Older people and walkers with weak hips tire early on long walks, hills and stairs. They need a powered hip assist exoskeleton: a device worn on the pelvis and thighs that helps swing each leg forward and back. It is sold to private users, who put it on alone, wear it over ordinary clothes and carry it when travelling. They have no workshop, so a worn battery must be changed by hand and a dealer must be able to open a drive with common tools.

With the power off, the legs must move freely. Either hand must be able to stop the assistance at once, and that stop may not depend on software. One size must fit most adults. The device walks in rain, dust and sweat, and charges from an ordinary 65 W USB-C supply.

It is a middle-priced product, and cost matters after weight and safety. The maker assembles and tests in house. It buys from the usual suppliers of textiles, composites, rubber, electronics, forgings, plastics, castings, machining, sheet metal, tube, gears and printed parts.

| Need | Target or limit |
|---|---|
| Yearly volume | 5,000 |
| Peak torque at each hip | 16 N m |
| Torque repeated at each stride | 6 N m |
| Leg swing speed | 900 deg/s |
| Hip movement | 100° forward, 25° back, 40° outward |
| Mass, ready to wear | 2.2 kg |
| Width over the hips, widest setting | 570 mm at most |
| Adjustment of hip width | 50 mm |
| Waist girth | 900 to 1,150 mm |
| Assisted walking on a charge | 4 h |
| Battery energy, for air travel | 100 Wh at most |
| Protection | IP54 |

---

**What the leg asks of the frame**

I push on the thigh 322 mm below the hip axis, so 16 N m becomes 16 / 0.322 = 50 N. The arm's root at the back lies 144 mm behind and 98 mm above the hip axis, or 174 mm away. If the belt carries none of the load, the worst pose, with the thigh lifted about 56°, twists that root with 50 N × (0.322 + 0.174) m = 25 N m. The thigh plate sits 77 mm inboard of the side hinge, so with the leg hanging straight the linkage below the hinge is also twisted by about 3.8 N m.

**Getting 16 N m beside the hip**

1. *A drive at each hip.* Motors in the back with cables would slim the hips. But 16 N m on a 40 mm pulley radius needs 400 N of cable pull, and half a turn of sheath at a friction of 0.1 loses 27 % of it.

2. *A flat outer-rotor motor with one 10:1 planetary stage.* The motor is 72 mm across with an 8 mm stack, and gives 1.7 N m at peak.
   - Without gears the stack would have to be 8 × 16 / 1.7 = 75 mm long. At the widest setting only 285 − 214 = 71 mm is left outboard of the housing's inner face. The active parts alone would weigh 1.2 kg a hip.
   - A 50:1 strain-wave gear would make the motor's inertia felt at the leg 25 times as large as at 10:1, which spoils free swinging.
   - At 10:1 the drive gives 17 N m before losses. At 95 % efficiency that leaves 16.2 N m.

3. *Gears of module 0.5: sun 12, planets 48, ring 108.* The ratio is 1 + 108 / 12 = 10. Each sun mesh carries 1.7 / 0.003 / 3 = 189 N. Over a 6 mm face with a form factor of 0.3 that is 210 MPa, so sun and planets are case-hardened 16MnCr5. The sun's profile shift of 0.35 avoids undercutting its 12 teeth.

4. *One four-point bearing, 40 × 52 × 7 mm, at the output.* With the leg 45° outward, the thigh force grows to 53 N, acts 135 mm outboard of it and tilts it with 7.2 N m. A four-point bearing takes that without a second bearing and its width: on its 46 mm ball circle it comes to 2 × 7,200 / 46 + 53 = 366 N, against a rating of 3.4 kN.

5. *Two angle sensors.* One reads the rotor for the motor's control. The other reads the planet carrier and gives the hip's angle at power-up. There is no brake.

**Following the leg without driving it sideways**

6. *A free hinge 62 mm below the hip axis.* It swings 45° outward, and 90° inward for folding. Its two bushes stand 11 mm apart. With the leg 45° outward they share 53 N × 271 mm = 14.4 N m, about 1.3 kN each. On 5 × 5 mm that is 53 MPa, which suits a composite bush on a hardened pin, good for about 140 MPa in slow swinging. The leaf is 7075-T6.

7. *A twisted strut from the side of the leg to the front of the thigh.* It is 3 mm 6061-T6 sheet, 28 mm wide at the waist. With the leg 45° outward, the twist gives 3 × 4,100 / (28 × 3²) = 49 MPa. Bending over the 100 mm from waist to thigh plate adds at most 6 × 53 × 100 / (28 × 3²) = 126 MPa. Together that is √(126² + 3 × 49²) = 152 MPa, against 240 MPa at yield. At its tip the thigh plate tilts and swivels 20° each way, so the pad lies flat.

**One frame for many hips**

8. *Sliding arms, clamped by a cam lever.* Several frame sizes would multiply stock, and pinned holes give steps and rattle. Each arm slides 30 mm. An acetal liner carries it and a gib behind the liner takes out the play.

9. *A three-cell 6061-T6 arm, 25 × 10 mm.* The stop's slot opens the middle cell. If the full 25 N m reaches the slot, the two outer cells carry 12.5 N m each: 12,500 / (2 × 58 × 1.1) = 98 MPa, against about 140 MPa at yield in shear. Fatigue at the slot has yet to be worked out. A plain tube would be an open section over the slot's 33 mm. The lower cell also carries the harness.

10. *An extruded 6063-T6 pod chassis.* One profile gives the arms' channel, the board's slots and the screw ports. A 1.7 mm roof and two 1.1 mm braces are there to stop the arms' torque from prising the slotted channel open; I have no sum for their stress yet, and need one before release.

11. *Elastic panels in the belt.* They let its side wings follow the hips as the frame widens. The waist straps' tails tuck in behind the cloth.

**Energy, wires and stopping**

12. *Four 21700 cells in series: 4 × 3.6 V × 5 Ah = 72 Wh.* I estimate 15 W for walking. The charger is to stop at 16.4 V, about 90 % full, because a full pack cannot take the energy of braking on the way downstairs. The 7 Wh left free are 26 kJ, or 1,600 stairs at 16 N m through 1 rad. Charged like this, three cells would last 3.2 h, and six would hold 108 Wh when full, over the flight limit. The pack slides 31 mm up a dovetail after its button is pressed.

13. *No wire crosses the driven hip or the side hinge.* Power and data run down each arm to a driver board in the hip, with a loop in the pod for the width slide.

14. *A button on each hip.* Both lie on one line that disables the motor bridges directly, then opens the drive supply.

**Making**

- Die casting, A380: hip housings, motor caps, strut bands. Bearing seats and pads are machined afterwards. At 5,000 or more of each casting a year the dies should pay, and the casting includes ribs and bosses.
- Injection moulding: PC-ABS covers, shields and end caps; flame-retardant PC-ABS battery halves; PA6-GF30 loaded fittings; PA6 belt mounts; acetal latch and bezels. Walls need draft and even thickness.
- Extrusion: chassis, liner, arms, output levers and hinge leaves, cut or milled to length and shape; the arms are also bent.
- Turning and milling: planet carriers, rotor hubs, swivel blocks, clamp levers.
- Pressing: struts, carrier plates, gibs, retainers, cell tabs.
- Gears: sun and planets hobbed, hardened and ground; ring sintered.
- Die cutting: foam gaskets and rubber wipers. Belt, cuffs and pads are cut flat and sewn.
- Rubber moulding: lip seals, grommets, cable bushes.
- Others: FR4 boards, machine placed; latch springs, coiled from wire.
- Bought: motors, bearings, cells, connectors, buckles, webbing, screws.

**Assembly and service**

1. Build each hip on the bench: seal, bearing, ring gear, carrier, planets, lever, then motor and driver board.
2. Slide liner, gibs, dock and main board into the chassis.
3. Fit end caps, collars and clamps. Slide in the wired arms, screw on the hips, plug them in and close their covers.
4. Set the gibs to a light drag, pin on the legs, then screw on the battery guide. Its two screws also stop the arms.
5. Sew the belt to its mounts and screw them on. Slide the battery home.

To open a hip, a dealer removes the belt mount, turns the heat shield aside on its sensor lead and then removes the cover; their screws are all reached from the inboard side. The battery is welded shut and is replaced whole.

**Check against the brief**

| Target | Verdict |
|---|---|
| 5,000 a year | Processes suit it; not costed |
| 16 N m peak | To be tested: 16.2 N m calculated, before the seal's drag |
| 6 N m each stride | Missed on long climbs, otherwise to be tested: 0.65 × 10 × 0.95 = 6.2 N m, but heat limits how long |
| 900 deg/s | To be tested: the motor must reach 1,500 rpm on 14.4 V |
| 100° / 25° / 40° | Met: 120° / 30° / 45° |
| 2.2 kg | Missed: about 2.5 kg estimated, before longer motors |
| 570 mm width | Met: 2 × (184 + 30 + 42) = 512 mm, which leaves 29 mm a side for longer motors |
| 50 mm adjustment | Met: 60 mm |
| Waist 900 to 1,150 mm | To be tested; the straps adjust on both sides of the buckle |
| 4 h | 0.9 × 72 / 15 = 4.3 h estimated; to be tested |
| 100 Wh | Met: 72 Wh |
| IP54 | Seals at the joints and cable ways; to be tested |
| Legs free with the power off | No brake; the gear's drag is to be tested |
| Stop by either hand, without software | A button on each hip; to be tested |
| 65 W USB-C supply | Charges at 20 V × 3.25 A = 65 W; to be tested |
| One size for most adults | To be tested: hip width and girths adjust, the strut's length does not; if short or tall wearers don't fit, it must be made to slide |
| Battery changed by hand | Met: press its button and slide it up 31 mm |
| Drive opened with common tools | Met: 1.5 and 2 mm hex keys and a cross-head screwdriver open the hip and its drive |
| Put on alone, over clothes; carried on travels | To be tried with wearers; the legs fold inward |

Weak spots:
- The metal frame costs weight. Arms and struts in carbon fibre and hip housings in magnesium would save only about 0.2 kg, at a higher price, so the pod chassis and other metal parts must be lightened too, to shed 0.3 kg and whatever longer motors add. The lighter chassis must still be checked for the arms' 25 N m in its channel. If that falls short, will the buyer take a heavier device?
- The sealed hips cannot hold 6 N m for long, so a thermistor in the winding turns the torque down on long climbs. The motors need a longer stack with fewer turns, which gives the same torque with less heat and keeps the top speed; a long climb on the test bench must set its length, and it adds weight and width.
- Each hip's supply gives at most 10 A × 14.4 V = 144 W. 16 N m at 900 deg/s would need 250 W, so peak torque and top speed do not come together. The buyer must still say whether they need to.
- Above 19 V the motors coast. On the way downstairs that sudden loss of support could cause a fall. From a pack charged to 16.4 V, 16 N m at 300 deg/s returns at most 84 W, or 5 A. Over an estimated 0.15 Ω of cells and leads that raises the supply to 17.2 V. Cells below 0 °C must not be charged, so the controller must fade the braking out as they cool from 10 to 5 °C. Neither this nor the 16.4 V charging limit is in the model yet. Stairs must be tried with a freshly charged pack, warm and cold, before release.

I have yet to put the longer motors and the lighter frame into the model below. Both hold up its release, because they change the castings.

design.py (build123d, millimetres) builds the pieces and their assembly, and ends with product, the parts list, where each made piece names the folder of its shop programs. Its other words: bodies: what moves as one, the first standing still; joins: how the copies of a body hold; joints: a tree, each at 0 in the pose drawn; after: joints that move first; holds_by: the pair that keeps a setting, or hand, or load; stops: copies that meet at the end of a range; couples: gears, screws, belts and cables; springs: their two ends; cables: drawn only; order: each copy with the way it comes from, and how far; show: about six seconds of the product at work; stands: false if it is held, hung or bolted down; comes_out: pulls right out; slings: cloth or cord fast to two bodies; yearly: how many are made in a year; spec: the ratings, loads, sizes and flows of such a product; drives: what moves each axis; tolerances: datums, sizes and fits that matter, by piece. Part 1 of 4:

FILE: design.py
"""Powered hip exoskeleton. x points to the wearer's back, y to the wearer's right, z up."""

import functools
import math

from build123d import *


SIDES = {-1: "left", 1: "right"}
PRESS, PIN_PLAY = 0.03, 0.03  # a hole that grips a bought pin or ring is under size, one that locates on a pin over size
LEAD_IN = 0.3

# Skeleton
HIP_HEIGHT, HIP_HALF = 381, 184  # the hip axis, and each housing's inboard face from the middle
HINGE_DROP, HINGE_OUT = 62, 10  # the abduction pin from the hip axis and from that face
ARM_X, ARM_HEIGHT, ARM_SLOPE = 144, 479, 29  # the width slide, and the fall of the arms
THIGH_HALF, THIGH_HEIGHT, TIP_X = 117, 59, -79  # the thigh plate's pivot
FLEXION, EXTENSION, OVERRUN = 120, 30, 3
ABDUCTION, FOLD = 45, 90
WIDTH_TRAVEL = 30
TILT, SWIVEL = 20, 20

# Hip shells, in the hip's frame: x back, y up, z outward from the housing's inboard face.
# An outline is a chain of circles (x, y, radius), counter-clockwise; a negative radius is a hollow.
HIP_OUTLINE = [(0, 0, 45.5), (73, 47, 5.5), (72.6, 86, 6), (-48, 160, -120)]
TAIL_ANGLE = 45
SEAM_LEVEL, SEAM_FALL, SEAM_WAY = 18.5, 0.12, 65
GASKET, GASKET_T = 1, 1.5  # the gap at the seam, and the foam that is squeezed into it
HOUSING_RIM, HOUSING_WALL, HOUSING_DRAFT, HOUSING_ROUND = 25, 1.5, 2, 3
BAY_DEPTH, BAY_CLEAR, BAY_TIP = 10, 30, (73, 41.5)  # the cable bay beside the lever's slot, and the room left round the hub
COVER_WALL, COVER_TOP, CROWN_START, CROWN_RADIUS = 1.5, 42, 22, 130
# The cover's creases: circles as above, each with the height at which its arc begins and ends
COVER_SHOULDER = [(0, 0, 44.7, 28, 27), (73, 47, 4.3, 13, 12.5), (72.5, 86, 4.9, 8.5, 9), (-48, 160, -120.8, 20, 24)]
COVER_CHAMFER = [(0, 0, 41.5, 34.5, 34.5), (72.5, 55, 3, 17, 16.5), (72, 83, 2.5, 13, 13), (-30, 142, -103, 27, 31)]
COVER_FACE = [(-1.5, 4, 34.5), (33, 43.5, 15), (47.5, 50, 2), (11, 80, -40)]
COVER_SCREWS, COVER_BOSS_LEVEL = [(17, 48), (52, 70.5), (47.5, 13)], 8
RIM_SCREWS, RIM_BOSS_D, RIM_BOSS_LEVEL, RIM_SCREW_SEAT = (105, 180, 255), 4.4, 14.5, 5  # three more round the motor, between its cap's ears
SHIELD_SCREWS = [(32, -12), (38, -3), (52, 21), (60, 29.5)]
MOUNT_SCREWS = [(30, 58), (67, 80)]
SHIELD_OUTLINE = [(0, 0, 35.5), (35.5, -17, 4.5), (73, 47, 4.2), (72.5, 86, 4.7), (-48, 160, -121.3), (-21.5, 32.5, 5)]
SHIELD_T, SHIELD_SEAT, SHIELD_HOLLOW, BEVEL_W, BEVEL_DEPTH = 3, 1.3, 1.5, 4.5, 1.3
THRUST_D, THRUST_GAP, GLIDE_T, SHIELD_RIB, SHIELD_RIBS = 41.5, 0.4, 0.5, 1.1, range(75, 300, 30)  # pressed, the shield lands on the lever's hub
WELL_L, WELL_W, WELL_TOP = 19, 13, -8.1  # the angle board is potted in a well
SLITS, NOTCH_W, NOTCH_WAY = [(17.5, -4.2), (17.5, 4.2)], 4.5, -30  # the slits along and across the tail; the notch at the last screw
MOUNT_OUTLINE = [(17, 56, 5), (30, 57.5, 5.5), (68, 81, 6.5), (69, 91.5, 6), (22, 68, 6)]
MOUNT_ROUND, MOUNT_WALL, MOUNT_DEEP, MOUNT_RIBS = 2.8, 1.8, -52, [(37, 69), (52, 77)]
MOUNT_FLANGE_W, MOUNT_FLANGE_T = 5.5, 1.2  # the sewing flange behind the belt's cloth
GROMMET_ALONG, GROMMET_HOLE, GROMMET_FLANGE = 128.7, 13, 1.2  # the hole passes the harness's plug
# Leads through the grommet: diameter, and place along and across the arm
POWER_LEADS, BUS_LEAD, BUTTON_LEADS, ANGLE_LEAD = [(1.9, -0.1, 1.45), (1.9, -0.1, -1.45)], (1.8, 2, 0), [(1, 1.8, 3.6), (1, 3.2, 2.4)], (1.2, 2, -3.3)
LEAD_SLIT, GROMMET_GRIP, GROMMET_SLITS, BUSH_SLITS = 0.3, 0.45, (140, -140, -10, 85, 35, -70), (90, -90, 180)  # the way from each hole to the rim; the seats squeeze the slits shut
BUTTON_AT, BUTTON_W, BUTTON_H = (41, 72.3), 10, 6

# Hip drive, all of it
MODULE, SUN_TEETH, PLANET_TEETH, RING_TEETH, SHIFT, BACKLASH = 0.5, 12, 48, 108, 0.35, 0.04
RATIO = 1 + RING_TEETH / SUN_TEETH
PLANET_CIRCLE, PLANET_ANGLES = MODULE * (SUN_TEETH + PLANET_TEETH) / 2, (0, 120, 240)
BEARING_BORE, BEARING_OD, BEARING_W, BEARING_Z, BEARING_GRIP = 40, 52, 7, 1, 0.01
SEAL_BORE, SEAL_OD, SEAL_W, SEAL_LIP = 42, 49, 1.6, 0.35  # and how far its lip presses in
SEAL_Z, SEAL_THROAT, SEAL_COLLAR, SEAL_WEB = -0.3, 45.6, -1, 0.85  # its shoulder in the housing, onto which the bearing's outer ring squeezes its rim by a fifth
SEAT_Z, RETAINER_T, RETAINER_BORE = BEARING_Z + BEARING_W, 0.5, 48.5
RING_Z, RING_W, RING_OD, EAR_CIRCLE, EAR_R = SEAT_Z + RETAINER_T, 6.8, 59, 30.8, 2.8
RING_SCREWS, RING_DOWELS = (30, 150, 210, 330), (90, 270)
GEAR_Z, GEAR_W, PIN_D, PIN_L, NEEDLE_OD = 9, 6, 6, 14, 10
NEEDLE_SEAT, PIN_VENT = 9.99, 2.5  # 10 N6, as the drawn cup HK0606 asks; its pin is 6 h6
PLANET_HOLE, PLANET_HOLE_CIRCLE, PLANET_HOLES = 3.3, 8.1, range(0, 360, 36)
CARRIER_FLANGE_D, CARRIER_FLANGE_Z, POST_CIRCLE, POST_D, POST_Z = 43, 8.8, 17, 5.6, 15.2
PILOT_D, PILOT_L, CARRIER_POCKET, CARRIER_POCKET_Z, CARRIER_CORE = 20, 3, 20, 2.5, 16
LEVER_CIRCLE, LEVER_SCREWS, LEVER_DOWEL, LEVER_DOWEL_D, DOWEL_L = 15, range(30, 360, 60), (180,), 3, 10
HIP_MAGNET_Z, MAGNET_BOSS_D, MAGNET_PROUD = -7, 9, 0.2
ANGLE_BOARD_L, ANGLE_BOARD_W, ANGLE_PEGS, ANGLE_PAD_X, HIP_ENCODER = 18, 12, [(-6.5, -3.5), (-6.5, 3.5)], 6.8, (4.9, 3.9, 1.75)
ANGLE_PARTS = [(-0.6, -4.6, 0), (4.1, -4.6, 180), (4, -0.8, 90), (-1.6, 4.6, 180), (1.8, 4.6, 0)]  # its capacitors and resistors: x, y, turn
PLATE_T, PLATE_D, PLATE_BORE, POST_ANGLES = 2, 42, 18, (60, 180, 300)
PIN_Z = POST_Z + PLATE_T - PIN_L
ROTOR_Z, ROTOR_WEB, ROTOR_OD, ROTOR_IRON, MAGNET_T = 17.7, 1.3, 72, 1.5, 1.2
ROTOR_HOLE, ROTOR_HOLE_CIRCLE, ROTOR_HOLES = 18, 22.5, range(0, 360, 60)
JOURNAL_D = 7.98  # under size, since the sun's shank swells it
SHAFT_D, SHAFT_END, SUN_Z, SUN_SHANK, SUN_SHANK_L = 8, 32.3, 8.9, 5, 10
ROTOR_BEARING_Z, ROTOR_BEARING_OD, ROTOR_BEARING_W = 19.8, 16, 5
BEARING_SEAT, ROTOR_BEARING_SEAT, DOWEL_HOLE = BEARING_OD - BEARING_GRIP, ROTOR_BEARING_OD - BEARING_GRIP, 2
STATOR_OD, STATOR_BORE, STACK_Z, STACK, END_TURN, SLOTS, POLES = 66, 50, 21.4, 8, 1.7, 36, 42
CAP_FOOT_Z, CAP_FOOT_T, CAP_FOOT_R, CAP_SKIRT_R, CAP_TOP_Z, CAP_WALL = 15.5, 2, 43.2, 36.5, 33, 1.5
CAP_CIRCLE, CAP_SCREWS, CAP_DOWELS, CAP_RIM_R, CAP_EAR_W, CAP_FLAT = 41.1, (35, 145, 215, 325), (80, 280), 39.5, 7, 38.6
DRIVER_Z, DRIVER_R, DRIVER_TONGUE, DRIVER_TONGUE_W, BOARD_T = 35, 30, 48.5, 21, 1.2
DRIVER_CIRCLE, DRIVER_SCREWS = 21, (0, 105, 255)
PHASE_CIRCLE, PHASE_ANGLES, THERMISTOR_ANGLE, THERMAL_PAD_X, THERMAL_PAD_T = 27.5, (150, 180, 210), 128, -14, 2.5
DRIVER_PLUG, SENSOR_PLUG, SENSOR_MAGNET_D, SENSOR_MAGNET_T, CLIP_T, CLIP_GROOVE = (43.8, -2.7), (43.8, 7.4), 6, 2.5, 0.8, 7.6
POLE_PITCH, SOCKET_T, SOCKET_L, PLUG_L, MATED_T, HIP_POLES, PACK_POLES = 3, 7.4, 9.9, 7, 10.3, 6, 4  # Micro-Fit, two rows
SENSOR_SOCKET_L, SENSOR_PLUG_L, SENSOR_POLES, THERMISTOR_POLES = 4.25, 2, 5, 2  # JST SH

# Lever, hinge and strut, in the hip's frame
LEVER_Z0, LEVER_Z1, LEVER_W, LEVER_HUB_R, LEVER_POCKET_D, LEVER_POCKET_Z = -7, -1.5, 35, 22.5, 37, -3.8
RELIEF_W, RELIEF_L, RELIEF_Y, RELIEF_DEPTH = 27, 16, -34, 3.5  # under the housing
KNUCKLE_R, KNUCKLE_W, KNUCKLE_PLAY, HINGE_PIN_D, BUSH_OD, BUSH_L = 6, 16, 0.2, 5, 7, 5
FORK_ROOF, FORK_LEAD, HEEL_R, HEEL_REACH, HEEL_LEAD = 6.8, 1, 1.5, 6.3, 20
CHEEK_HOLE, CHEEK_HOLES = 2.5, [(-12, -HINGE_DROP), (12, -HINGE_DROP)]
LEAF_W, LEAF_T, LEAF_TOP, LEAF_BOTTOM, LEAF_SPINE, LEAF_RECESS = 31, 6, -74.3, -107, 12, 4
NECK_BLEND, NECK_FILLET = 4, 2.6  # from the knuckle down to the strut's seat, and from the neck out to the shoulders
CLAMP_ROWS, CLAMP_PITCH, CLAMP_SINK = (-80, -101), 16, 1
BAND_L, BAND_W, BAND_T = 29, 8, 4.5
STRUT_W, STRUT_T, STRUT_IN, STRUT_TOP, BEAD_W, BEAD_H = 32, 3, 9.5, -71.5, 11, 1.8
# The strut's middle line between its straight top and its flat tip: x, y, z, twist
STRUT_LINE = [(0, -146, 11, 0), (-3.5, -181, 11, 2), (-17, -211, 10, 9), (-38.5, -241, 5.5, 24), (-62, -271, -8, 50), (-75, -298, -33, 77)]
STRUT_WAIST, TIP_D, TIP_FLAT, TIP_SLOPE = 28, 41, 15, 56

# Plate pivot, in the tip's frame: x across, y up, z forward from the strut's middle
TILT_PIN_D, TILT_PIN_L = 4, 16
TILT_Z = STRUT_T / 2 + TILT_PIN_D / 2
PIVOT_CAP_H, PIVOT_CAP_WALL, PIVOT_SCREW_X = 9.5, 1.6, 14
STEM_D, STEM_TOP, FLANGE_D, FLANGE_FLATS, FLANGE_Z, FLANGE_T, SPIGOT_D = 8, 7.5, 14, 10, -8.5, 1.5, 6
THIGH_PLATE_Z, THIGH_PLATE_T, THIGH_PLATE_H, WING_ANGLE, WING_L = -13.3, 2, 85, 24, 21
HUB_D, HUB_FLOOR, WAVE_GAP, SWIVEL_HOLE = 18, 2, 0.7, 9

# Pod, in the pod's frame: x up the arms' slope, y across, z up the battery's guide
POD_HALF, END_CAP_T, END_CAP_WALL, POD_WALL = 82, 4, 1.8, 1.2
CHASSIS_HALF, END_CAP_FOOT = POD_HALF - END_CAP_T - GASKET, 4.6  # the caps' feet end the squeeze of their gaskets
POD_FRONT, POD_BACK, POD_TOP, POD_LEDGE, POD_FLOOR, FLOOR_SLOPE = 129, 183.5, 505, 475, 455, 9.5
SLOPE_X, LEDGE_Z = 12.3, -19
ARM_H, ARM_T, ARM_CORNER, ARM_WALL, ARM_PLAY = 25, 10, 3, 1.4, 0.15
ARM_BEND, ARM_REACH, ARM_SCREWS = 67, 120, (84, 112)
ARM_HALF = HIP_HALF - ARM_T / 2
ARM_START, DUCT_START, ARM_WEB, ARM_CELL, DUCT_BUSH_L = 3, 13, 1.1, 8.4, 4  # the middle cell runs on past the outer ones
DUCT_H = (ARM_H - ARM_CELL) / 2 - ARM_WEB - ARM_WALL
DUCT_Z = ARM_WALL + (DUCT_H - ARM_H) / 2  # the lower cell carries the harness
LINER_T, CHANNEL_ROOF, CHANNEL_SLOT = 0.8, 1.7, 6.4
# A roof from wall to wall and two braces keep the arms' torque from prising the channel open; between the gibs its back is pocketed, under the battery's guide
BRACES, BRACE_T, BRACE_CORNER, FRONT_CORNER = [(0.5, 29), (2, 14), (12, 22.5)], 1.1, 0.5, 1.5
ROOF_BACK_Z, POCKET_FOOT, POCKET_TOP, POCKET_CORNER, POCKET_DEPTH = 12.4, 96, 72, 3.5, 3.5
# The three profiles of the width slide have 0.7 of play in height and 0.5 across
SLIDE_PLAY, CHANNEL_PLAY, GIB_GAP, LINER_PLAY, COLLAR_PLAY = 0.2, 0.15, 0.5, 0.02, 0.3
GIB_Y, GIB_L, GIB_H, GIB_T, GIB_SCREW_L, GIB_SCREWS = 59, 34, 19, 1.5, 4, [(y, z) for y in (-9, 9) for z in (-7, 7)]
GIB_X = ARM_T / 2 + LINER_PLAY + LINER_T
STOP_Y, STOP_SLOT, ARM_PLUG_Y, ARM_PLUG_L = 48, 3.2, 54, 8
WIPER_T, WIPER_SEAT, WIPER_LIP, WIPER_HOLE = 0.8, 0.6, 0.25, 2.7
PORTS = [(-8.6, 7), (-8.6, -7)]
COLLAR_L, COLLAR_FRONT, COLLAR_BACK, COLLAR_TOP, COLLAR_BOTTOM, COLLAR_SLIT, BEZEL_T = 26, -12, 9.5, 18.5, -24.5, 1.5, 3.5
CAM_X, CAM_Z, CAM_LIFT, CLAMP_LEVER_W, CLAMP_LEVER_L, CLAMP_SWING = 16.5, -18, 0.9, 14, 42, 222
CAM_PIN_D, CAM_PAST, CLAMP_BEVEL = 4, 0.25, 0.7
EYE_W, EYE_L, EYE_SLOT, EYE_DEPTH = 5, 30, 5.4, 5
NUT_WELL_D, NUT_SEAT, STACK_FREE, STACK_SHUT = 11, -5.6, 1.8, 1.35  # the nut is set so that the shut cam squeezes the disc springs to 210 N
MAIN_BOARD_L, MAIN_BOARD_W, MAIN_BOARD_FROM, MAIN_BOARD_H = 160, 44, 2.5, 4.2  # the headers' pins stand 2 under the board and 1 off the floor
USB_AT, LAMP_AT, SOUND_HOLES = 11, 19, (20, 23.5, 27, 30.5, 34)  # along the floor, from its back edge
GUIDE_HALF, GUIDE_T, GUIDE_FLARE, GUIDE_FROM, GUIDE_TO, GUIDE_NOSE, GUIDE_TAPER = 64.5, 2.5, 1.5, -17, 12, 7, 4
BATTERY_FRONT, BATTERY_SPLIT, BATTERY_TOP, BATTERY_WALL = 12.45, 31, 40, 1.6
BACK_X, BACK_Z, BACK_R, BACK_FOOT = 44.6, 14, 64, -20.6  # the battery's back, an arc
FACET = [(36.5, 38), (42, 28)]  # the ridge at each end of the facet above it
CELL_D, CELL_L, CELL_X, CELL_ROWS, TAB_T = 21.3, 70.4, 27.9, (-1.2, 20.6), 0.3
CONNECTOR_X, CONNECTOR_Y, CONNECTOR_Z, CONNECTOR_W, CONNECTOR_L = 22.5, 34, -21.3, 6, 22
SOCKET_WINDOW, SOCKET_FOOT, PLUG_TOP = (CONNECTOR_W + 1.2, CONNECTOR_L + 1.2), -26.4, -13
DOCK_FROM, DOCK_TO, DOCK_TOP, DOCK_T, DOCK_WALL = 15.2, 29.4, -1.27, 1.5, 1.2  # in x, and from the ledge's face
CONTACT_SEAL_W, CONTACT_SEAL_T = 2, 2.2
LATCH_Z, LATCH_W, LATCH_H, LATCH_PROUD, LATCH_TRAVEL = -16.3, 25, 4, 0.8, 2
HOOK_X, HOOK_T, HOOK_W, BARB, BARB_Z, RAMP, CATCH_X = 21.25, 3, 8, 2.3, -23, 30, 25
SPRING_Y, SPRING_OD, SPRING_WIRE, SPRING_FITTED, SPRING_FREE, SPRING_COILS = 8.5, 3.4, 0.35, 10.7, 15.7, 9  # the two press with 5 N, at the stroke's end 7
TUNNEL_W, TUNNEL_WALL = 28, 1.2
CASE_FLOOR = SLOPE_X + GUIDE_T + 0.15 + BATTERY_WALL
PROTECTION_X, PROTECTION_L, PROTECTION_W, TAB_Z, TAB_W = 39.4, 148, 15, 4.2, 3.4
CELL_PITCH, PACK_LEADS, LEAD_NOTCH = CELL_L + 2 * TAB_T, (CONNECTOR_Y + 5, CONNECTOR_Y - 5), (3, 4)
HARNESS_PLUGS, PACK_PLUG = [(-3, -36, -1), (-3, 36, 1)], (-14.5, 32, -1)  # on the main board: x, y, and the way each plug goes in
THERMISTOR_SOCKET, THERMISTOR_LEAD_Y, THERMISTOR_LEAD_D = (-18, 71), CONNECTOR_Y - 10, 1  # the cells' thermistor reaches the charger by a fifth blade

# Soft goods. A course is a chain of (length, radius) from the middle of the back; 0 is straight.
BELT_BACK, BELT_R, BELT_FLAT, BELT_SIDE, BELT_TOP = 126, 124, 45, 40, 538.5
BELT_FRONT_R, BELT_FRONT_TURN = 104, 72  # the padding ends 97 from the middle, and webbing spans the rest
BELT_COURSE = [(BELT_FLAT, 0), (BELT_R * math.pi / 2, BELT_R), (BELT_SIDE, 0), (BELT_FRONT_R * math.radians(BELT_FRONT_TURN), BELT_FRONT_R)]
BELT_END = sum(length for length, _ in BELT_COURSE)
BELT_HEM = [(159, 442, 12), (246, 391, 26), (304, 450, 60)]  # the lower edge: along, height, radius
ELASTIC_AT, ELASTIC_W, KEEPER_AT, KEEPER_W = 102, 106, 98, 58  # along the belt; the full width of the frame stretches each panel by 30
CLOTH_T, FOAM_T, BINDING_W, WEBBING_T = 1, 4, 6.5, 1
WAIST_STRAP_HEIGHT, WAIST_STRAP_W, WAIST_STRAP_FROM = 500, 38, 363
TUCK_SLOT, WAIST_TAIL_END, WAIST_SEAM, KEY_WINDOW = 6, 319, 11, 7  # the straps' tails are tucked in between cloth and foam
CUFF_BACK, CUFF_R, CUFF_STRAIGHT, CUFF_H, CUFF_CORNER, CUFF_PANEL = 96, 64, 13, 93, 36, (57, 94)
CUFF_COURSE = [(CUFF_R * math.pi / 2, CUFF_R), (CUFF_STRAIGHT, 0)]
PAD_R, PAD_HALF, PAD_H, PAD_CORNER, PAD_T = 72, 56, 115.4, 28, 5
CUSHION_INSET, CUSHION_T = 12, 2
PAD_COURSE = [(PAD_HALF, PAD_R)]
STRAP_W, BUCKLE_X, BUCKLE_H, BUCKLE_FACE_D, BUCKLE_BARS = 25, -14, 35, 27, (-17, 28)
LUMBAR_W, LUMBAR_H, LUMBAR_T, LUMBAR_HEIGHT = 88, 70, 6, 490
CLASP_W, CLASP_T, CLASP_L, CLASP_SOCKET, CLASP_TAPER, CLASP_SLOTS, CLASP_X = 43.5, 8.5, 63, 41, 16, (4.3, 9.3), -141.5


def polar(radius, angle):
    return radius * math.cos(math.radians(angle)), radius * math.sin(math.radians(angle))


def tan(angle):
    return math.tan(math.radians(angle))


def sweeps(circles):
    """For each circle of a chain, the directions at which the outline meets it and leaves it."""
    ways = [math.atan2(b[1] - a[1], b[0] - a[0]) - math.acos((a[2] - b[2]) / math.dist(a[:2], b[:2])) for a, b in zip(circles, circles[1:] + circles[:1])]
    return [(start, start + (end - start) % math.tau - math.tau * (c[2] < 0)) for c, start, end in zip(circles, ways[-1:] + ways, ways)]


def chain_face(circles, inset=0.0):
    """The face inside a chain of circles joined by their tangents."""
    arcs = [[(x + (r - inset) * math.cos(a), y + (r - inset) * math.sin(a), 0) for a in (start, (start + end) / 2, end)] for (x, y, r, *_), (start, end) in zip(circles, sweeps(circles))]
    return Face(Wire([e for arc, following in zip(arcs, arcs[1:] + arcs[:1]) for e in (Edge.make_three_point_arc(*arc), Edge.make_line(arc[2], following[0]))]))


def rounded_wire(corners, closed=True):
    """Straight lines through corners (x, y) or (x, y, radius)."""
    points, turns = [Vector(*c[:2]) for c in corners], []
    for k, (p, corner) in enumerate(zip(points, corners)):
        if len(corner) < 3 or not corner[2]:
            turns.append([p])
            continue
        back, on = (points[k - 1] - p).normalized(), (points[(k + 1) % len(points)] - p).normalized()
        half = math.radians(back.get_angle(on)) / 2
        leg = corner[2] / math.tan(half)
        turns.append([p + back * leg, p + (back + on).normalized() * corner[2] * (1 / math.sin(half) - 1), p + on * leg])
    lines = [Edge.make_line(a[-1], b[0]) for a, b in zip(turns, turns[1:] + turns[:closed]) if (a[-1] - b[0]).length > 1e-5]
    return Wire(lines + [Edge.make_three_point_arc(*turn) for turn in turns if len(turn) == 3])


def rounded_face(corners):
    face = Face(rounded_wire(corners))
    return face if face.normal_at().Z > 0 else -face


def slab(width, height, radius=0.0, at=(0, 0)):
    return rounded_face([(at[0] + i * width / 2, at[1] + j * height / 2, radius) for i, j in ((-1, -1), (1, -1), (1, 1), (-1, 1))])


def prism(face, start, end, draft=0.0, plane=Plane.XY):
    """A face raised from one level to another; with draft it narrows on the way."""
    with BuildPart() as raised:
        base = plane * Pos(0, 0, start) * (face if end > start else -face)
        extrude(base, amount=abs(end - start), dir=base.normal_at(), taper=draft)
    return raised.part


def pegs(places, d, start, end, draft=0.0, plane=Plane.XY):
    """Round bosses or holes, d across at the start, that narrow by the draft toward their end."""
    top, frames = d / 2 - abs(end - start) * tan(draft), [plane * Pos(x, y, start) * Rot(180 * (end < start), 0, 0) for x, y in places]
    return [frame * (Solid.make_cone(d / 2, top, abs(end - start)) if draft else Solid.make_cylinder(d / 2, abs(end - start))) for frame in frames]


def turned(profile):
    """A body of revolution about z from corners (radius, z) or (radius, z, fillet)."""
    with BuildPart() as body:
        revolve(Plane.XZ * rounded_face(profile), axis=Axis.Z)
    return body.part


def sleeve(bore, outside, start, end):
    return turned([(bore / 2, start), (outside / 2, start), (outside / 2, end), (bore / 2, end)])


def span_faces(sections):
    rails = [Edge.make_spline(list(rail), parameters=list(range(len(rail)))) for rail in zip(*sections)]
    return [Face.make_surface_from_curves(a, b) for a, b in zip(rails, rails[1:] + rails[:1])]


def loft_spans(spans, closed=False):
    """A loft along rails through the corners of its sections, span by span."""
    faces = [face for sections in spans for face in span_faces(sections)]
    ends = [] if closed else [Face(Wire.make_polygon(section)) for section in (spans[0][0], spans[-1][-1])]
    return Solid(Shell(faces + ends)).fix()


def gear_face(teeth, shift, thinning, tip, root):
    """Involute teeth of 20 degrees, the first one on +x."""
    pitch, pressure = MODULE * teeth / 2, math.radians(20)
    base, involute = pitch * math.cos(pressure), lambda a: math.tan(a) - a
    half = lambda r: math.degrees((MODULE * (math.pi / 2 + 2 * shift * math.tan(pressure)) - thinning) / (2 * pitch) + involute(pressure) - involute(math.acos(min(base / r, 1))))
    edges = []
    for k in range(teeth):
        flanks = [[(*polar(r, 360 * k / teeth + way * half(r)), 0) for r in (root, (root + tip) / 2, tip)] for way in (-1, 1)]
        following = (*polar(root, 360 * (k + 1) / teeth - half(root)), 0)
        edges += [Edge.make_three_point_arc(*flanks[0]), Edge.make_line(flanks[0][2], flanks[1][2]), Edge.make_three_point_arc(*flanks[1][::-1]), Edge.make_line(flanks[1][0], following)]
    return Face(Wire(edges))


def other_hand(piece, about=Plane.XZ):
    with BuildPart() as mirrored:
        mirror(piece, about=about)
    return mirrored.part


def on_tail(radius, angles):
    """Places round the hip axis, with angles counted from the tail."""
    return [polar(radius, TAIL_ANGLE + a) for a in angles]


def round_axis(radius, angles):
    return [polar(radius, a) for a in angles]


def on_arm(along, across=0.0):
    """A place in the hip's frame, measured down the arm from the width slide."""
    (dx, dy), (nx, ny) = polar(along, ARM_SLOPE), polar(across, ARM_SLOPE + 90)
    return ARM_X - dx + nx, ARM_HEIGHT - HIP_HEIGHT - dy + ny


def in_pod(x, height):
    """A place of the product's side view in the pod's frame."""
    return tuple(Vector(x - ARM_X, height - ARM_HEIGHT).rotate(Axis.Z, -ARM_SLOPE))[:2]


def on_floor(along, up):
    """A place in the pod's frame, measured forward along its floor from the back edge."""
    (dx, dz), (nx, nz) = polar(along, FLOOR_SLOPE), polar(up, FLOOR_SLOPE + 90)
    return in_pod(POD_BACK - dx + nx, POD_FLOOR - dz + nz)


GROMMET_AT = on_arm(GROMMET_ALONG, DUCT_Z)
ACROSS = Plane.XZ  # sketches of x and z, raised along -y
ALONG_X = Plane.YZ  # sketches of y and z, raised along +x


# Hip shells, drawn for the left hip
def seam_height(x, y):
    return SEAM_LEVEL - SEAM_FALL * Vector(x, y).dot(Vector(*polar(1, SEAM_WAY)))


def seam_plane(lift=0.0):
    normal = Vector(*polar(SEAM_FALL, SEAM_WAY), 1)
    return Plane(origin=(0, 0, SEAM_LEVEL + lift), x_dir=Vector(0, 1, 0).cross(normal), z_dir=normal)


def crown_height(x, y):
    along = max(Vector(x, y).dot(Vector(*polar(1, TAIL_ANGLE))) - CROWN_START, 0)
    return COVER_TOP - CROWN_RADIUS + math.sqrt(CROWN_RADIUS**2 - along**2)


def spokes(circles):
    """Points round a chain of circles, each with its outward direction and its height."""
    arcs = []
    for (x, y, r, *heights), (start, end), count in zip(circles, sweeps(circles), (14, 2, 3, 3)):
        z0, z1 = heights or (0, 0)
        ways = [Vector(math.cos(a), math.sin(a)) for a in (start + (end - start) * k / count for k in range(count + 1))]
        arcs.append([(Vector(x, y, z0 + (z1 - z0) * k / count) + way * r, way) for k, way in enumerate(ways)])
    points = []
    for arc, following, shares in zip(arcs, arcs[1:] + arcs[:1], ((0.15, 0.35, 0.55, 0.75, 0.9, 0.96), (0.1, 0.3, 0.7, 0.9), (0.1, 0.3, 0.65), (0.5,))):
        points += arc + [(arc[-1][0] + (following[0][0] - arc[-1][0]) * share, arc[-1][1]) for share in shares]
    return points


def seam_ring(inset, lift):
    """The housing's outline where the seam cuts it."""
    points = [p - way * (inset + (HOUSING_RIM - seam_height(p.X, p.Y)) * tan(HOUSING_DRAFT)) for p, way in spokes(HIP_OUTLINE)]
    return [Vector(p.X, p.Y, seam_height(p.X, p.Y) + lift) for p in points]


@functools.cache
def cover_body(wall=0.0, past=0.0):
    """The cover as a solid, or with a wall the room inside it; it may run on past the seam."""
    face = [p - way * 0.3 * wall for p, way in spokes(COVER_FACE)]
    rings = [
        seam_ring(wall, GASKET - past),
        [p - way * wall - Vector(0, 0, 0.3 * wall) for p, way in spokes(COVER_SHOULDER)],
        [p - way * 0.7 * wall - Vector(0, 0, 0.8 * wall) for p, way in spokes(COVER_CHAMFER)],
        [Vector(p.X, p.Y, crown_height(p.X, p.Y) - wall + 0.4) for p in face],
        [Vector(p.X, p.Y, COVER_TOP + 3) for p in face],
    ]
    run, rim = [0.0], seam_ring(0, 0)
    for a, b in zip(rim, rim[1:] + rim[:1]):
        run.append(run[-1] + (b - a).length)
    curves = [Edge.make_spline(ring, periodic=True, parameters=run) for ring in rings]
    skin = [Face.make_surface_from_curves(a, b) for a, b in zip(curves, curves[1:])] + [Face(Wire([curves[k]])) for k in (0, -1)]
    top, bend = COVER_TOP - wall, 40
    knee = CROWN_START + CROWN_RADIUS * tan(bend / 2)
    crown = rounded_face([(-70, -30), (knee + (top + 30) / tan(bend), -30), (knee, top, CROWN_RADIUS), (-70, top)])
    with BuildPart() as body:
        add(Solid(Shell(skin)).fix())
        add(prism(crown, -80, 80, plane=ACROSS.rotated((0, 0, TAIL_ANGLE))), mode=Mode.INTERSECT)
    return body.part


def cover_bosses(top):
    """Three screw bosses under the cover's tail and three round the motor."""
    return pegs(COVER_SCREWS, 5.8, COVER_BOSS_LEVEL, top, -0.5) + pegs(on_tail(CAP_CIRCLE, RIM_SCREWS), RIM_BOSS_D, RIM_BOSS_LEVEL, top, -0.5)


@functools.cache
def hip_cover_room():
    """Above the seam, the bosses round the motor are joined to the wall."""
    half = RIM_BOSS_D / 2 + 0.2
    pier = rounded_face([(CAP_CIRCLE - half, -half, half), (CAP_CIRCLE + 6, -half), (CAP_CIRCLE + 6, half), (CAP_CIRCLE - half, half, half)])
    piers = [prism(Rot(0, 0, TAIL_ANGLE + angle) * pier, RIM_BOSS_LEVEL, COVER_TOP, -0.5) for angle in RIM_SCREWS]
    return cover_body(COVER_WALL).cut(*cover_bosses(COVER_TOP)[: len(COVER_SCREWS)], *piers)


def cover_pilots():
    roof = lambda x, y: max(point.Z for point, _ in cover_body(COVER_WALL).find_intersection_points(Axis((x, y, 0), (0, 0, 1))))
    kinds = (COVER_SCREWS, 2.45, COVER_BOSS_LEVEL, 0.8), (on_tail(CAP_CIRCLE, RIM_SCREWS), 1.85, RIM_BOSS_LEVEL, 2.5)
    return [pegs([place], d, foot, roof(*place) - floor, 0.5)[0] for places, d, foot, floor in kinds for place in places]


@functools.cache
def make_left_hip_cover():
    from_seam = lambda face: abs(seam_plane(GASKET).to_local_coords(face.center()).Z)
    outer, inner = (body.faces().sort_by(from_seam) for body in (cover_body(), hip_cover_room()))
    feet = [boss.split(seam_plane(GASKET), Keep.BOTTOM).faces().sort_by(from_seam) for boss in cover_bosses(COVER_TOP)]
    rim = Face(outer[0].outer_wire(), [inner[0].outer_wire(), *(root.outer_wire() for root, *_ in feet[len(COVER_SCREWS) :])])
    pilots = [pilot.faces().sort_by(Axis.Z) for pilot in cover_pilots()]
    bosses = [face for (_, side, end), (mouth, *hole) in zip(feet, pilots) for face in (side, Face(end.outer_wire(), [mouth.outer_wire()]), *hole)]
    with BuildPart() as cover:
        add(Solid(Shell([rim, *bosses, *outer[1:], *inner[1:]])).fix(), clean=False)
    return cover.part


def make_right_hip_cover():
    return other_hand(make_left_hip_cover())


def gasket_edges():
    """The gasket's outer and inner edge, in the flat."""
    return [[seam_plane().to_local_coords(p) for p in seam_ring(inset, 0)] for inset in (0.05, 2.05)]


def make_hip_gasket():
    outer, inner = (Face(Wire([Edge.make_spline(points, periodic=True)])) for points in gasket_edges())
    with BuildPart() as gasket:
        add(prism(outer, 0, GASKET_T))
        add(prism(inner, 0, GASKET_T), mode=Mode.SUBTRACT)
    return gasket.part


def keyhole(d, at, angle, start, end):
    """A lead's hole with its slit."""
    with BuildPart() as hole:
        add(pegs([at], d, start, end))
        add(prism(Pos(*at) * Rot(0, 0, angle) * slab(12, LEAD_SLIT, at=(6, 0)), start, end))
    return hole.part


def grommet_holes(start, end):
    """A tenth under each lead's size, so that they seal and grip."""
    return [keyhole(d - 0.1, at, angle, start, end) for (d, *at), angle in zip((*POWER_LEADS, BUS_LEAD, *BUTTON_LEADS, ANGLE_LEAD), GROMMET_SLITS)]


def make_grommet():
    """Slit from its rim to each hole, so that it is laid round leads that have their plugs.."""
    body, top = GROMMET_HOLE / 2 + GROMMET_GRIP, HOUSING_WALL + GROMMET_FLANGE
    with BuildPart() as grommet:
        add(turned([(0, -1.2), (body - 0.6, -1.2), (body + 0.4, 0), (body, 0), (body, HOUSING_WALL), (body + GROMMET_FLANGE, HOUSING_WALL), (body + GROMMET_FLANGE, top, 0.5), (0, top)]))
        add(grommet_holes(-2, top), mode=Mode.SUBTRACT)
    return grommet.part


def bay_face(inset=0.0):
    """The wedge that the lever never enters; its two edges are the hard stops."""
    ends = []
    for angle, way in ((-90 + EXTENSION + OVERRUN, 1), (-90 - FLEXION - OVERRUN, -1)):
        side, off, hub = Vector(*polar(1, angle + 90 * way)), LEVER_W / 2 + inset, BAY_CLEAR + inset
        ends.append([side * off + Vector(*polar(reach, angle)) for reach in (math.sqrt(hub**2 - off**2), 80)])
    (low, low_far), (high, high_far) = ends
    corners = [low, low_far, Vector(120, 0), Vector(120, 120), Vector(-60, 120), high_far, high]
    return Face(Wire([*(Edge.make_line(a, b) for a, b in zip(corners, corners[1:])), Edge.make_three_point_arc(high, Vector(*polar(BAY_CLEAR + inset, 60)), low)]))


def arm_strip(half, end):
    return rounded_face([on_arm(55, half), on_arm(end, half), on_arm(end, -half), on_arm(55, -half)])


def hip_prism(inset=0.0, bottom=-BAY_DEPTH):
    return prism(chain_face(HIP_OUTLINE, inset), HOUSING_RIM, bottom, HOUSING_DRAFT)


def notch(start, end, draft):
    """In the rear edge of the shield and of the cable bay, which drains there."""
    return prism(Pos(*SHIELD_SCREWS[-1]) * Rot(0, 0, NOTCH_WAY) * slab(10, NOTCH_W, 0.8, (8.9, 0)), start, end, draft)


def button_frame():
    return Pos(*BUTTON_AT, BUTTON_H / 2 - BAY_DEPTH) * Rot(0, 0, ARM_SLOPE + 3)


@functools.cache
def left_housing_casting():
    """The housing as it leaves the die, with stock in its seats and on its pads."""
    stock, floor, channel = 0.4, HOUSING_WALL, ARM_H / 2 + ARM_PLAY
    with BuildPart() as pocket:  # the cable bay, less the walls of the arm's channel and the screw posts
        add(prism(bay_face(HOUSING_WALL + 0.1), -BAY_DEPTH, 0, 1.5))
        add(prism(chain_face(HIP_OUTLINE, HOUSING_WALL + 1), -BAY_DEPTH, 0, 1), mode=Mode.INTERSECT)
        add(prism(arm_strip(channel + 2.2, ARM_REACH - 2), 0, -BAY_DEPTH, 1.5), mode=Mode.SUBTRACT)
        add(pegs(SHIELD_SCREWS + MOUNT_SCREWS + [BAY_TIP], 6.6, 0, -BAY_DEPTH, 1.5), mode=Mode.SUBTRACT)
        add(prism(Pos(*SHIELD_SCREWS[-1]) * Rot(0, 0, ARM_SLOPE) * slab(4.4, 5, at=(0, 2.5)), 0, -BAY_DEPTH, 1.5), mode=Mode.SUBTRACT)  # the last post is tied to the channel's wall
    with BuildPart() as bay:
        add(hip_prism())
        add(prism(bay_face(), HOUSING_WALL + 1.5, -BAY_DEPTH, 1.5), mode=Mode.INTERSECT)
    with BuildPart() as room:
        add(hip_prism(HOUSING_WALL, floor))
        fillet(room.faces().sort_by(Axis.Z)[0].edges(), HOUSING_ROUND - 1)
    with BuildPart() as housing:
        add(hip_prism(0, 0))
        fillet(housing.faces().sort_by(Axis.Z)[0].edges(), HOUSING_ROUND)
        add(bay.part)
        add(room.part, mode=Mode.SUBTRACT)
        split(bisect_by=seam_plane(), keep=Keep.BOTTOM)
        add(pocket.part, mode=Mode.SUBTRACT)
        add(prism(arm_strip(channel + BAY_DEPTH * tan(1), ARM_REACH + 2), -BAY_DEPTH, 0, 1), mode=Mode.SUBTRACT)
        add(prism(slab(BUTTON_W + 0.4, 7), -BUTTON_H / 2, BUTTON_H / 2, 1.5, Plane(button_frame())), mode=Mode.SUBTRACT)
        add(notch(-BAY_DEPTH, 3 - BAY_DEPTH, 2), mode=Mode.SUBTRACT)
        # Bearing tower and seal collar, bosses of the ring gear and the motor, ribs between them
        add(pegs([(0, 0)], BEARING_OD + 5.6, floor, SEAT_Z + stock, 2))
        add(pegs([(0, 0)], SEAL_OD + 4, 0, SEAL_COLLAR, 3))
        add(pegs(on_tail(EAR_CIRCLE, RING_SCREWS + RING_DOWELS), 5.8, floor, SEAT_Z + stock, 2))
        add(pegs(on_tail(CAP_CIRCLE, CAP_SCREWS + CAP_DOWELS), 5.6, floor, CAP_FOOT_Z + stock, 1.5))
        for angle in CAP_SCREWS + CAP_DOWELS:
            add(prism(Rot(0, 0, TAIL_ANGLE + angle) * slab(13, 1.8, at=(33.5, 0)), floor, SEAT_Z - 1.5, 2))
        for angle, top in [(a, CAP_FOOT_Z) for a in CAP_DOWELS + CAP_SCREWS[1:3]] + [(a, RIM_BOSS_LEVEL) for a in RIM_SCREWS]:
            add(prism(Rot(0, 0, TAIL_ANGLE + angle) * slab(3, 4.4, at=(CAP_CIRCLE + 1.5, 0)), floor + 1, top - 0.5, 1.5))
        add(pegs(on_tail(CAP_CIRCLE, RIM_SCREWS), 5.6, floor, RIM_BOSS_LEVEL, 1.5) + pegs(on_tail(CAP_CIRCLE - 0.6, RIM_SCREWS), 7.4, floor, RIM_SCREW_SEAT + 1.5, 2))
        add(pegs(on_tail(CAP_CIRCLE, RIM_SCREWS), 4.85, 0, RIM_SCREW_SEAT, 2), mode=Mode.SUBTRACT)
        add(pegs([on_arm(along) for along in ARM_SCREWS], 8.5, floor, 7, 2))
        add(pegs(COVER_SCREWS, 9.2, floor, COVER_BOSS_LEVEL + 1, 2))
        add(pegs(COVER_SCREWS, 6.3, COVER_BOSS_LEVEL + 1, COVER_BOSS_LEVEL, 6), mode=Mode.SUBTRACT)
        add(pegs(COVER_SCREWS, 6.3, 0, COVER_BOSS_LEVEL - 2, 2), mode=Mode.SUBTRACT)
        add(pegs(COVER_SCREWS, 3.4, COVER_BOSS_LEVEL - 2, COVER_BOSS_LEVEL, 2), mode=Mode.SUBTRACT)
        add(pegs([GROMMET_AT], GROMMET_HOLE + 0.1, floor, 0, 2), mode=Mode.SUBTRACT)
        add(pegs([(0, 0)], BEARING_OD - 2 * stock, SEAT_Z + stock, BEARING_Z + stock, 1.5), mode=Mode.SUBTRACT)
        add(pegs([(0, 0)], SEAL_OD - 2 * stock, BEARING_Z + stock, SEAL_Z + stock, 3), mode=Mode.SUBTRACT)
        add(pegs([(0, 0)], SEAL_THROAT - 2 * stock, SEAL_Z + stock, SEAL_COLLAR, 3), mode=Mode.SUBTRACT)
    return housing.part


def bores(places, d, start, end):
    """Drilled holes with the drill's point beyond their end."""
    way = math.copysign(1, end - start)
    drill = turned([(0, start), (d / 2, start), (d / 2, end), (0, end + way * 0.18 * d)])
    return [Pos(x, y) * drill for x, y in places]


def lead_ins(places, d, mouth, way, plane=Plane.XY):
    """Chamfers at the mouths of holes that run on in that way."""
    return pegs(places, d + 2 * LEAD_IN, mouth, mouth + 2 * way * LEAD_IN, 45, plane)


@functools.cache
def make_left_hip_housing():
    with BuildPart() as housing:
        add(left_housing_casting())
        add(pegs([(0, 0)], 2 * EAR_CIRCLE + 6.4, SEAT_Z, SEAT_Z + 1), mode=Mode.SUBTRACT)
        add(pegs(on_tail(CAP_CIRCLE, CAP_SCREWS + CAP_DOWELS), 5, CAP_FOOT_Z, CAP_FOOT_Z + 1), mode=Mode.SUBTRACT)
        add(turned([(0, -2), (SEAL_THROAT / 2, -2), (SEAL_THROAT / 2, SEAL_Z), (SEAL_OD / 2, SEAL_Z), (SEAL_OD / 2, BEARING_Z), (0, BEARING_Z)]), mode=Mode.SUBTRACT)
        add(turned([(0, BEARING_Z), (BEARING_SEAT / 2, BEARING_Z), (BEARING_SEAT / 2, SEAT_Z - 0.4), (BEARING_SEAT / 2 + 0.4, SEAT_Z), (0, SEAT_Z)]), mode=Mode.SUBTRACT)
        for circle, level, screws, dowels in ((EAR_CIRCLE, SEAT_Z, RING_SCREWS, RING_DOWELS), (CAP_CIRCLE, CAP_FOOT_Z, CAP_SCREWS, CAP_DOWELS)):
            add(bores(on_tail(circle, screws), 2, level, level - 6.2) + bores(on_tail(circle, dowels), DOWEL_HOLE, level, level - 6.2), mode=Mode.SUBTRACT)
        add(bores(SHIELD_SCREWS + MOUNT_SCREWS, 3, -BAY_DEPTH, -1), mode=Mode.SUBTRACT)
        add(pegs([on_arm(along) for along in ARM_SCREWS], 4, 0, 7) + pegs(on_tail(CAP_CIRCLE, RIM_SCREWS), 2.5, RIM_SCREW_SEAT, RIM_BOSS_LEVEL), mode=Mode.SUBTRACT)
    return housing.part


def make_right_hip_housing():
    return other_hand(make_left_hip_housing())


def well_room():
    """The angle board's well, with the notch that its lead leaves by."""
    floor = -BAY_DEPTH - SHIELD_HOLLOW
    return [prism(slab(WELL_L, WELL_W, 1.5), floor, WELL_TOP, -1), prism(slab(4, 1.4, at=(WELL_L / 2, 0)), floor + 1, WELL_TOP, -1)]

def shield_ribs():
    """The well, the thrust ring with its gap for the lead, and ribs that fall from the ring to the rim.."""
    floor, top, ring, rim = -BAY_DEPTH - SHIELD_HOLLOW, LEVER_Z0 - GLIDE_T - THRUST_GAP, THRUST_D / 2, SHIELD_OUTLINE[0][2] - 2
    side = rounded_face([(0, floor), (rim, floor), (rim, -BAY_DEPTH), (ring + 5, WELL_TOP), (0, WELL_TOP)])
    with BuildPart() as rib:
        add(prism(slab(rim, SHIELD_RIB, at=(rim / 2, 0)), floor, top, 1))
        add(prism(side, -2, 2, plane=ACROSS), mode=Mode.INTERSECT)
    with BuildPart() as ribs:
        add(turned([(ring - 0.65, floor), (ring + 0.65, floor), (ring + 0.55, top), (ring - 0.55, top)]))
        add(prism(slab(6, 5, at=(ring, 0)), floor, top, -2), mode=Mode.SUBTRACT)
        add([Rot(0, 0, angle) * rib.part for angle in SHIELD_RIBS])
        add([prism(Rot(0, 0, angle) * slab(ring, SHIELD_RIB, at=(ring / 2, 0)), floor, WELL_TOP, 1) for angle in (-30, 30)])
        add(prism(slab(WELL_L + 2 * SHIELD_RIB, WELL_W + 2 * SHIELD_RIB, 1.5 + SHIELD_RIB), floor, WELL_TOP, 1))
        add(well_room(), mode=Mode.SUBTRACT)
    return ribs.part


def angle_pegs():
    return pegs(ANGLE_PEGS, 1.9, -BAY_DEPTH - SHIELD_HOLLOW, -BAY_DEPTH, 2)


@functools.cache
def make_left_heat_shield():
    inner, outer, tail = -BAY_DEPTH - SHIELD_T, -BAY_DEPTH, Rot(0, 0, TAIL_ANGLE)
    flat = [(0, 0, SHIELD_OUTLINE[0][2] - BEVEL_W), *SHIELD_OUTLINE[1:]]
    with BuildPart() as bevelled:  # the bevel runs out toward the tail
        loft([Pos(0, 0, inner) * chain_face(flat), Pos(0, 0, inner + BEVEL_DEPTH) * chain_face(flat, -BEVEL_W)], ruled=True)
        add(prism(chain_face(flat, -BEVEL_W), inner + BEVEL_DEPTH, outer))
    with BuildPart() as shield:
        add(prism(chain_face(SHIELD_OUTLINE), outer, inner, 2))
        fillet(shield.faces().sort_by(Axis.Z)[0].edges(), 1)
        add(bevelled.part, mode=Mode.INTERSECT)
        add(prism(chain_face(SHIELD_OUTLINE, 2.4), outer, outer - SHIELD_HOLLOW, 5), mode=Mode.SUBTRACT)
        add(pegs(SHIELD_SCREWS, 7.6, inner + 1.2, outer, 2) + pegs(MOUNT_SCREWS, 6.4, inner + 1.2, outer, 2))
        add([tail * feature for feature in (shield_ribs(), *angle_pegs())])
        add(pegs(SHIELD_SCREWS, 6, inner, outer - SHIELD_SEAT, 2), mode=Mode.SUBTRACT)
        add(pegs(SHIELD_SCREWS + MOUNT_SCREWS, 3.4, inner, outer), mode=Mode.SUBTRACT)
        add([notch(inner, outer, 2), *(prism(tail * slab(4.5, 0.7, at=at), inner, inner + 0.5, 5) for at in SLITS)], mode=Mode.SUBTRACT)
    return shield.part


def make_right_heat_shield():
    return other_hand(make_left_heat_shield())


def belt_drum(lift=0.0):
    """The belt's outer face behind the hip, in the hip's frame."""
    return Solid.make_cylinder(BELT_R + lift, 300, Plane((BELT_BACK - BELT_R, -100, BELT_FLAT - HIP_HALF), z_dir=(0, 1, 0)))


MOUNT_FOOT = -CLOTH_T - MOUNT_FLANGE_T


def mount_body(wall=0.0):
    """The belt mount with its rounded shoulder, or with a wall the room inside it, running on into the belt."""
    with BuildPart() as body:
        add(prism(chain_face(MOUNT_OUTLINE, wall), -BAY_DEPTH - SHIELD_T - wall, MOUNT_DEEP, -0.6))
        fillet(body.faces().sort_by(Axis.Z)[-1].edges(), 0.4 if wall else MOUNT_ROUND)
    return body.part


@functools.cache
def make_left_belt_mount():
    """It stands out through a window in the belt's wing, which is stitched to its flange; the foam lies on its ribs."""
    face = -BAY_DEPTH - SHIELD_T
    with BuildPart() as hollow:
        add(mount_body(MOUNT_WALL))
        add([prism(Pos(*at) * Rot(0, 0, ARM_SLOPE) * slab(1.6, 30), face, MOUNT_DEEP, 0.5) for at in MOUNT_RIBS], mode=Mode.SUBTRACT)
    with BuildPart() as flange:
        add(prism(chain_face(MOUNT_OUTLINE, -MOUNT_FLANGE_W), face, MOUNT_DEEP, -0.6))
        add(belt_drum(-CLOTH_T), mode=Mode.INTERSECT)
    with BuildPart() as mount:
        add([mount_body(), flange.part])
        add(belt_drum(MOUNT_FOOT), mode=Mode.SUBTRACT)
        add(hollow.part, mode=Mode.SUBTRACT)
        add(pegs(MOUNT_SCREWS, 3.4, face, face - MOUNT_WALL - 1), mode=Mode.SUBTRACT)
    return mount.part


def make_right_belt_mount():
    return other_hand(make_left_belt_mount())


MAGNET_BOSS_Z, MAGNET_SEAT, DOWEL_FLOOR = HIP_MAGNET_Z + MAGNET_PROUD, SENSOR_MAGNET_D + 0.05, LEVER_POCKET_Z + DOWEL_L + 0.6


def carrier_profile():
    """From the boss that holds the hip encoder's magnet, over pilot and bearing seat, to the flange."""
    pilot, seat, low, boss = PILOT_D / 2 - 0.01, (BEARING_BORE + BEARING_GRIP) / 2, BEARING_Z - PILOT_L, MAGNET_BOSS_D / 2
    return [
        (0, MAGNET_BOSS_Z), (boss, MAGNET_BOSS_Z), (boss, low), (pilot - 0.4, low), (pilot, low + 0.4), (pilot, BEARING_Z), (seat - 0.4, BEARING_Z), (seat, BEARING_Z + 0.4), (seat, SEAT_Z),
        (CARRIER_FLANGE_D / 2, SEAT_Z), (CARRIER_FLANGE_D / 2, CARRIER_FLANGE_Z), (0, CARRIER_FLANGE_Z),
    ]


def make_planet_carrier():
    posts, pins, dowels = round_axis(POST_CIRCLE, POST_ANGLES), round_axis(PLANET_CIRCLE, PLANET_ANGLES), round_axis(LEVER_CIRCLE, LEVER_DOWEL)
    with BuildPart() as carrier:
        add(turned(carrier_profile()))
        add(pegs(posts, POST_D, CARRIER_FLANGE_Z, POST_Z))
        add(pegs([(0, 0)], CARRIER_POCKET, CARRIER_FLANGE_Z, CARRIER_POCKET_Z) + pegs([(0, 0)], CARRIER_CORE, CARRIER_POCKET_Z, 0) + bores(posts, 2, POST_Z, POST_Z - 6), mode=Mode.SUBTRACT)
        add(pegs(pins, PIN_D - PRESS, PIN_Z, CARRIER_FLANGE_Z) + pegs(pins, PIN_VENT, BEARING_Z, PIN_Z), mode=Mode.SUBTRACT)  # the pins are pressed onto these floors
        add(lead_ins(pins, PIN_D - PRESS, CARRIER_FLANGE_Z, -1), mode=Mode.SUBTRACT)
        add(pegs(round_axis(LEVER_CIRCLE, LEVER_SCREWS), 3, BEARING_Z, CARRIER_FLANGE_Z), mode=Mode.SUBTRACT)
        add(bores(dowels, LEVER_DOWEL_D, BEARING_Z, DOWEL_FLOOR) + pegs([(0, 0)], MAGNET_SEAT, MAGNET_BOSS_Z, HIP_MAGNET_Z + SENSOR_MAGNET_T), mode=Mode.SUBTRACT)
    return carrier.part


def countersinks(places, d, head, low, top):
    hole = turned([(0, low), (d / 2, low), (d / 2, top - (head - d) / 2), (head / 2, top), (0, top)])
    return [Pos(x, y) * hole for x, y in places]


def make_carrier_plate():
    with BuildPart() as plate:
        add(sleeve(PLATE_BORE, PLATE_D, 0, PLATE_T))
        add(pegs(round_axis(PLANET_CIRCLE, PLANET_ANGLES), PIN_D + PIN_PLAY, 0, PLATE_T), mode=Mode.SUBTRACT)
        add(countersinks(round_axis(POST_CIRCLE, POST_ANGLES), 2.4, 4.5, 0, PLATE_T), mode=Mode.SUBTRACT)
    return plate.part


def tip_radius(teeth, shift):
    return MODULE * (teeth / 2 + 1 + shift)


def spur(teeth, shift):
    tip = tip_radius(teeth, shift)
    return gear_face(teeth, shift, BACKLASH, tip, tip - 2.25 * MODULE)


def make_planet_gear():
    with BuildPart() as planet:
        add(prism(spur(PLANET_TEETH, -SHIFT), 0, GEAR_W))
        add(pegs([(0, 0)], NEEDLE_SEAT, 0, GEAR_W) + pegs(round_axis(PLANET_HOLE_CIRCLE, PLANET_HOLES), PLANET_HOLE, 0, GEAR_W), mode=Mode.SUBTRACT)
        add(lead_ins([(0, 0)], NEEDLE_SEAT, GEAR_W, -1), mode=Mode.SUBTRACT)
    return planet.part


def make_sun_gear():
    r, end = SUN_SHANK / 2 + 0.015, ROTOR_Z + SUN_SHANK_L
    with BuildPart() as sun:
        add(prism(spur(SUN_TEETH, SHIFT), SUN_Z, ROTOR_Z))
        add(turned([(0, ROTOR_Z), (r, ROTOR_Z), (r, end - 0.4), (r - 0.4, end), (0, end)]))
    return sun.part


@functools.cache
def ring_outline():
    with BuildSketch() as outline:
        Circle(RING_OD / 2)
        with Locations(round_axis(EAR_CIRCLE, RING_SCREWS + RING_DOWELS)):
            Circle(EAR_R)
        fillet(outline.vertices().filter_by(lambda v: abs(math.hypot(v.X, v.Y) - RING_OD / 2) < 0.01 and abs(v.Y) > 1), 1.5)
    return outline.sketch.face()


def ring_gaps():
    tip = MODULE * (RING_TEETH / 2 - 1 - SHIFT)
    return gear_face(RING_TEETH, -SHIFT, -BACKLASH, tip + 2.25 * MODULE, tip)


def make_ring_gear():
    with BuildPart() as ring:
        add(prism(ring_outline(), 0, RING_W))
        add(pegs(round_axis(EAR_CIRCLE, RING_SCREWS), 2.4, 0, RING_W) + pegs(round_axis(EAR_CIRCLE, RING_DOWELS), 2 + PIN_PLAY, 0, RING_W), mode=Mode.SUBTRACT)
        add(prism(ring_gaps(), 0, RING_W), mode=Mode.SUBTRACT)
    return ring.part


def make_bearing_retainer():
    with BuildPart() as retainer:
        add(prism(ring_outline(), 0, RETAINER_T))
        add(pegs([(0, 0)], RETAINER_BORE, 0, RETAINER_T) + pegs(round_axis(EAR_CIRCLE, RING_SCREWS + RING_DOWELS), 2.4, 0, RETAINER_T), mode=Mode.SUBTRACT)
    return retainer.part


def make_lip_seal():
    """Only its rim is clamped; the web stays 0.45 off the bearing's inner ring."""
    lip, rim = SEAL_BORE / 2 - SEAL_LIP, SEAL_OD / 2
    with BuildPart() as seal:
        add(turned([(lip, -0.7), (lip + 0.6, -0.7), (lip + 1.7, 0), (rim, 0), (rim - 0.2, SEAL_W), (rim - 1.1, SEAL_W), (rim - 1.3, SEAL_WEB), (lip + 1.2, SEAL_WEB), (lip, 0.1)]))
    return seal.part


ROTOR_BEARING_TOP = ROTOR_BEARING_Z + 2 * ROTOR_BEARING_W
SENSOR_MAGNET_Z = SHAFT_END + MAGNET_PROUD - SENSOR_MAGNET_T


def rotor_hub_profile():
    rim, shaft, bore, recess = ROTOR_OD / 2 - ROTOR_IRON - 0.02, JOURNAL_D / 2, SUN_SHANK / 2, MAGNET_SEAT / 2
    web, groove = ROTOR_Z + ROTOR_WEB, ROTOR_BEARING_TOP + CLIP_T + 0.1
    return [
        (bore, ROTOR_Z), (rim, ROTOR_Z), (rim, web - 0.2), (rim - 0.2, web), (shaft + 1.2, web), (shaft + 1.2, ROTOR_BEARING_Z), (shaft, ROTOR_BEARING_Z),
        (shaft, ROTOR_BEARING_TOP), (CLIP_GROOVE / 2, ROTOR_BEARING_TOP), (CLIP_GROOVE / 2, groove), (shaft, groove), (shaft, SHAFT_END - 0.3), (shaft - 0.3, SHAFT_END),
        (recess, SHAFT_END), (recess, SENSOR_MAGNET_Z), (bore, SENSOR_MAGNET_Z),
    ]


def make_rotor_hub():
    with BuildPart() as hub:
        add(turned(rotor_hub_profile()))
        add(pegs(round_axis(ROTOR_HOLE_CIRCLE, ROTOR_HOLES), ROTOR_HOLE, ROTOR_Z, ROTOR_Z + ROTOR_WEB), mode=Mode.SUBTRACT)
    return hub.part
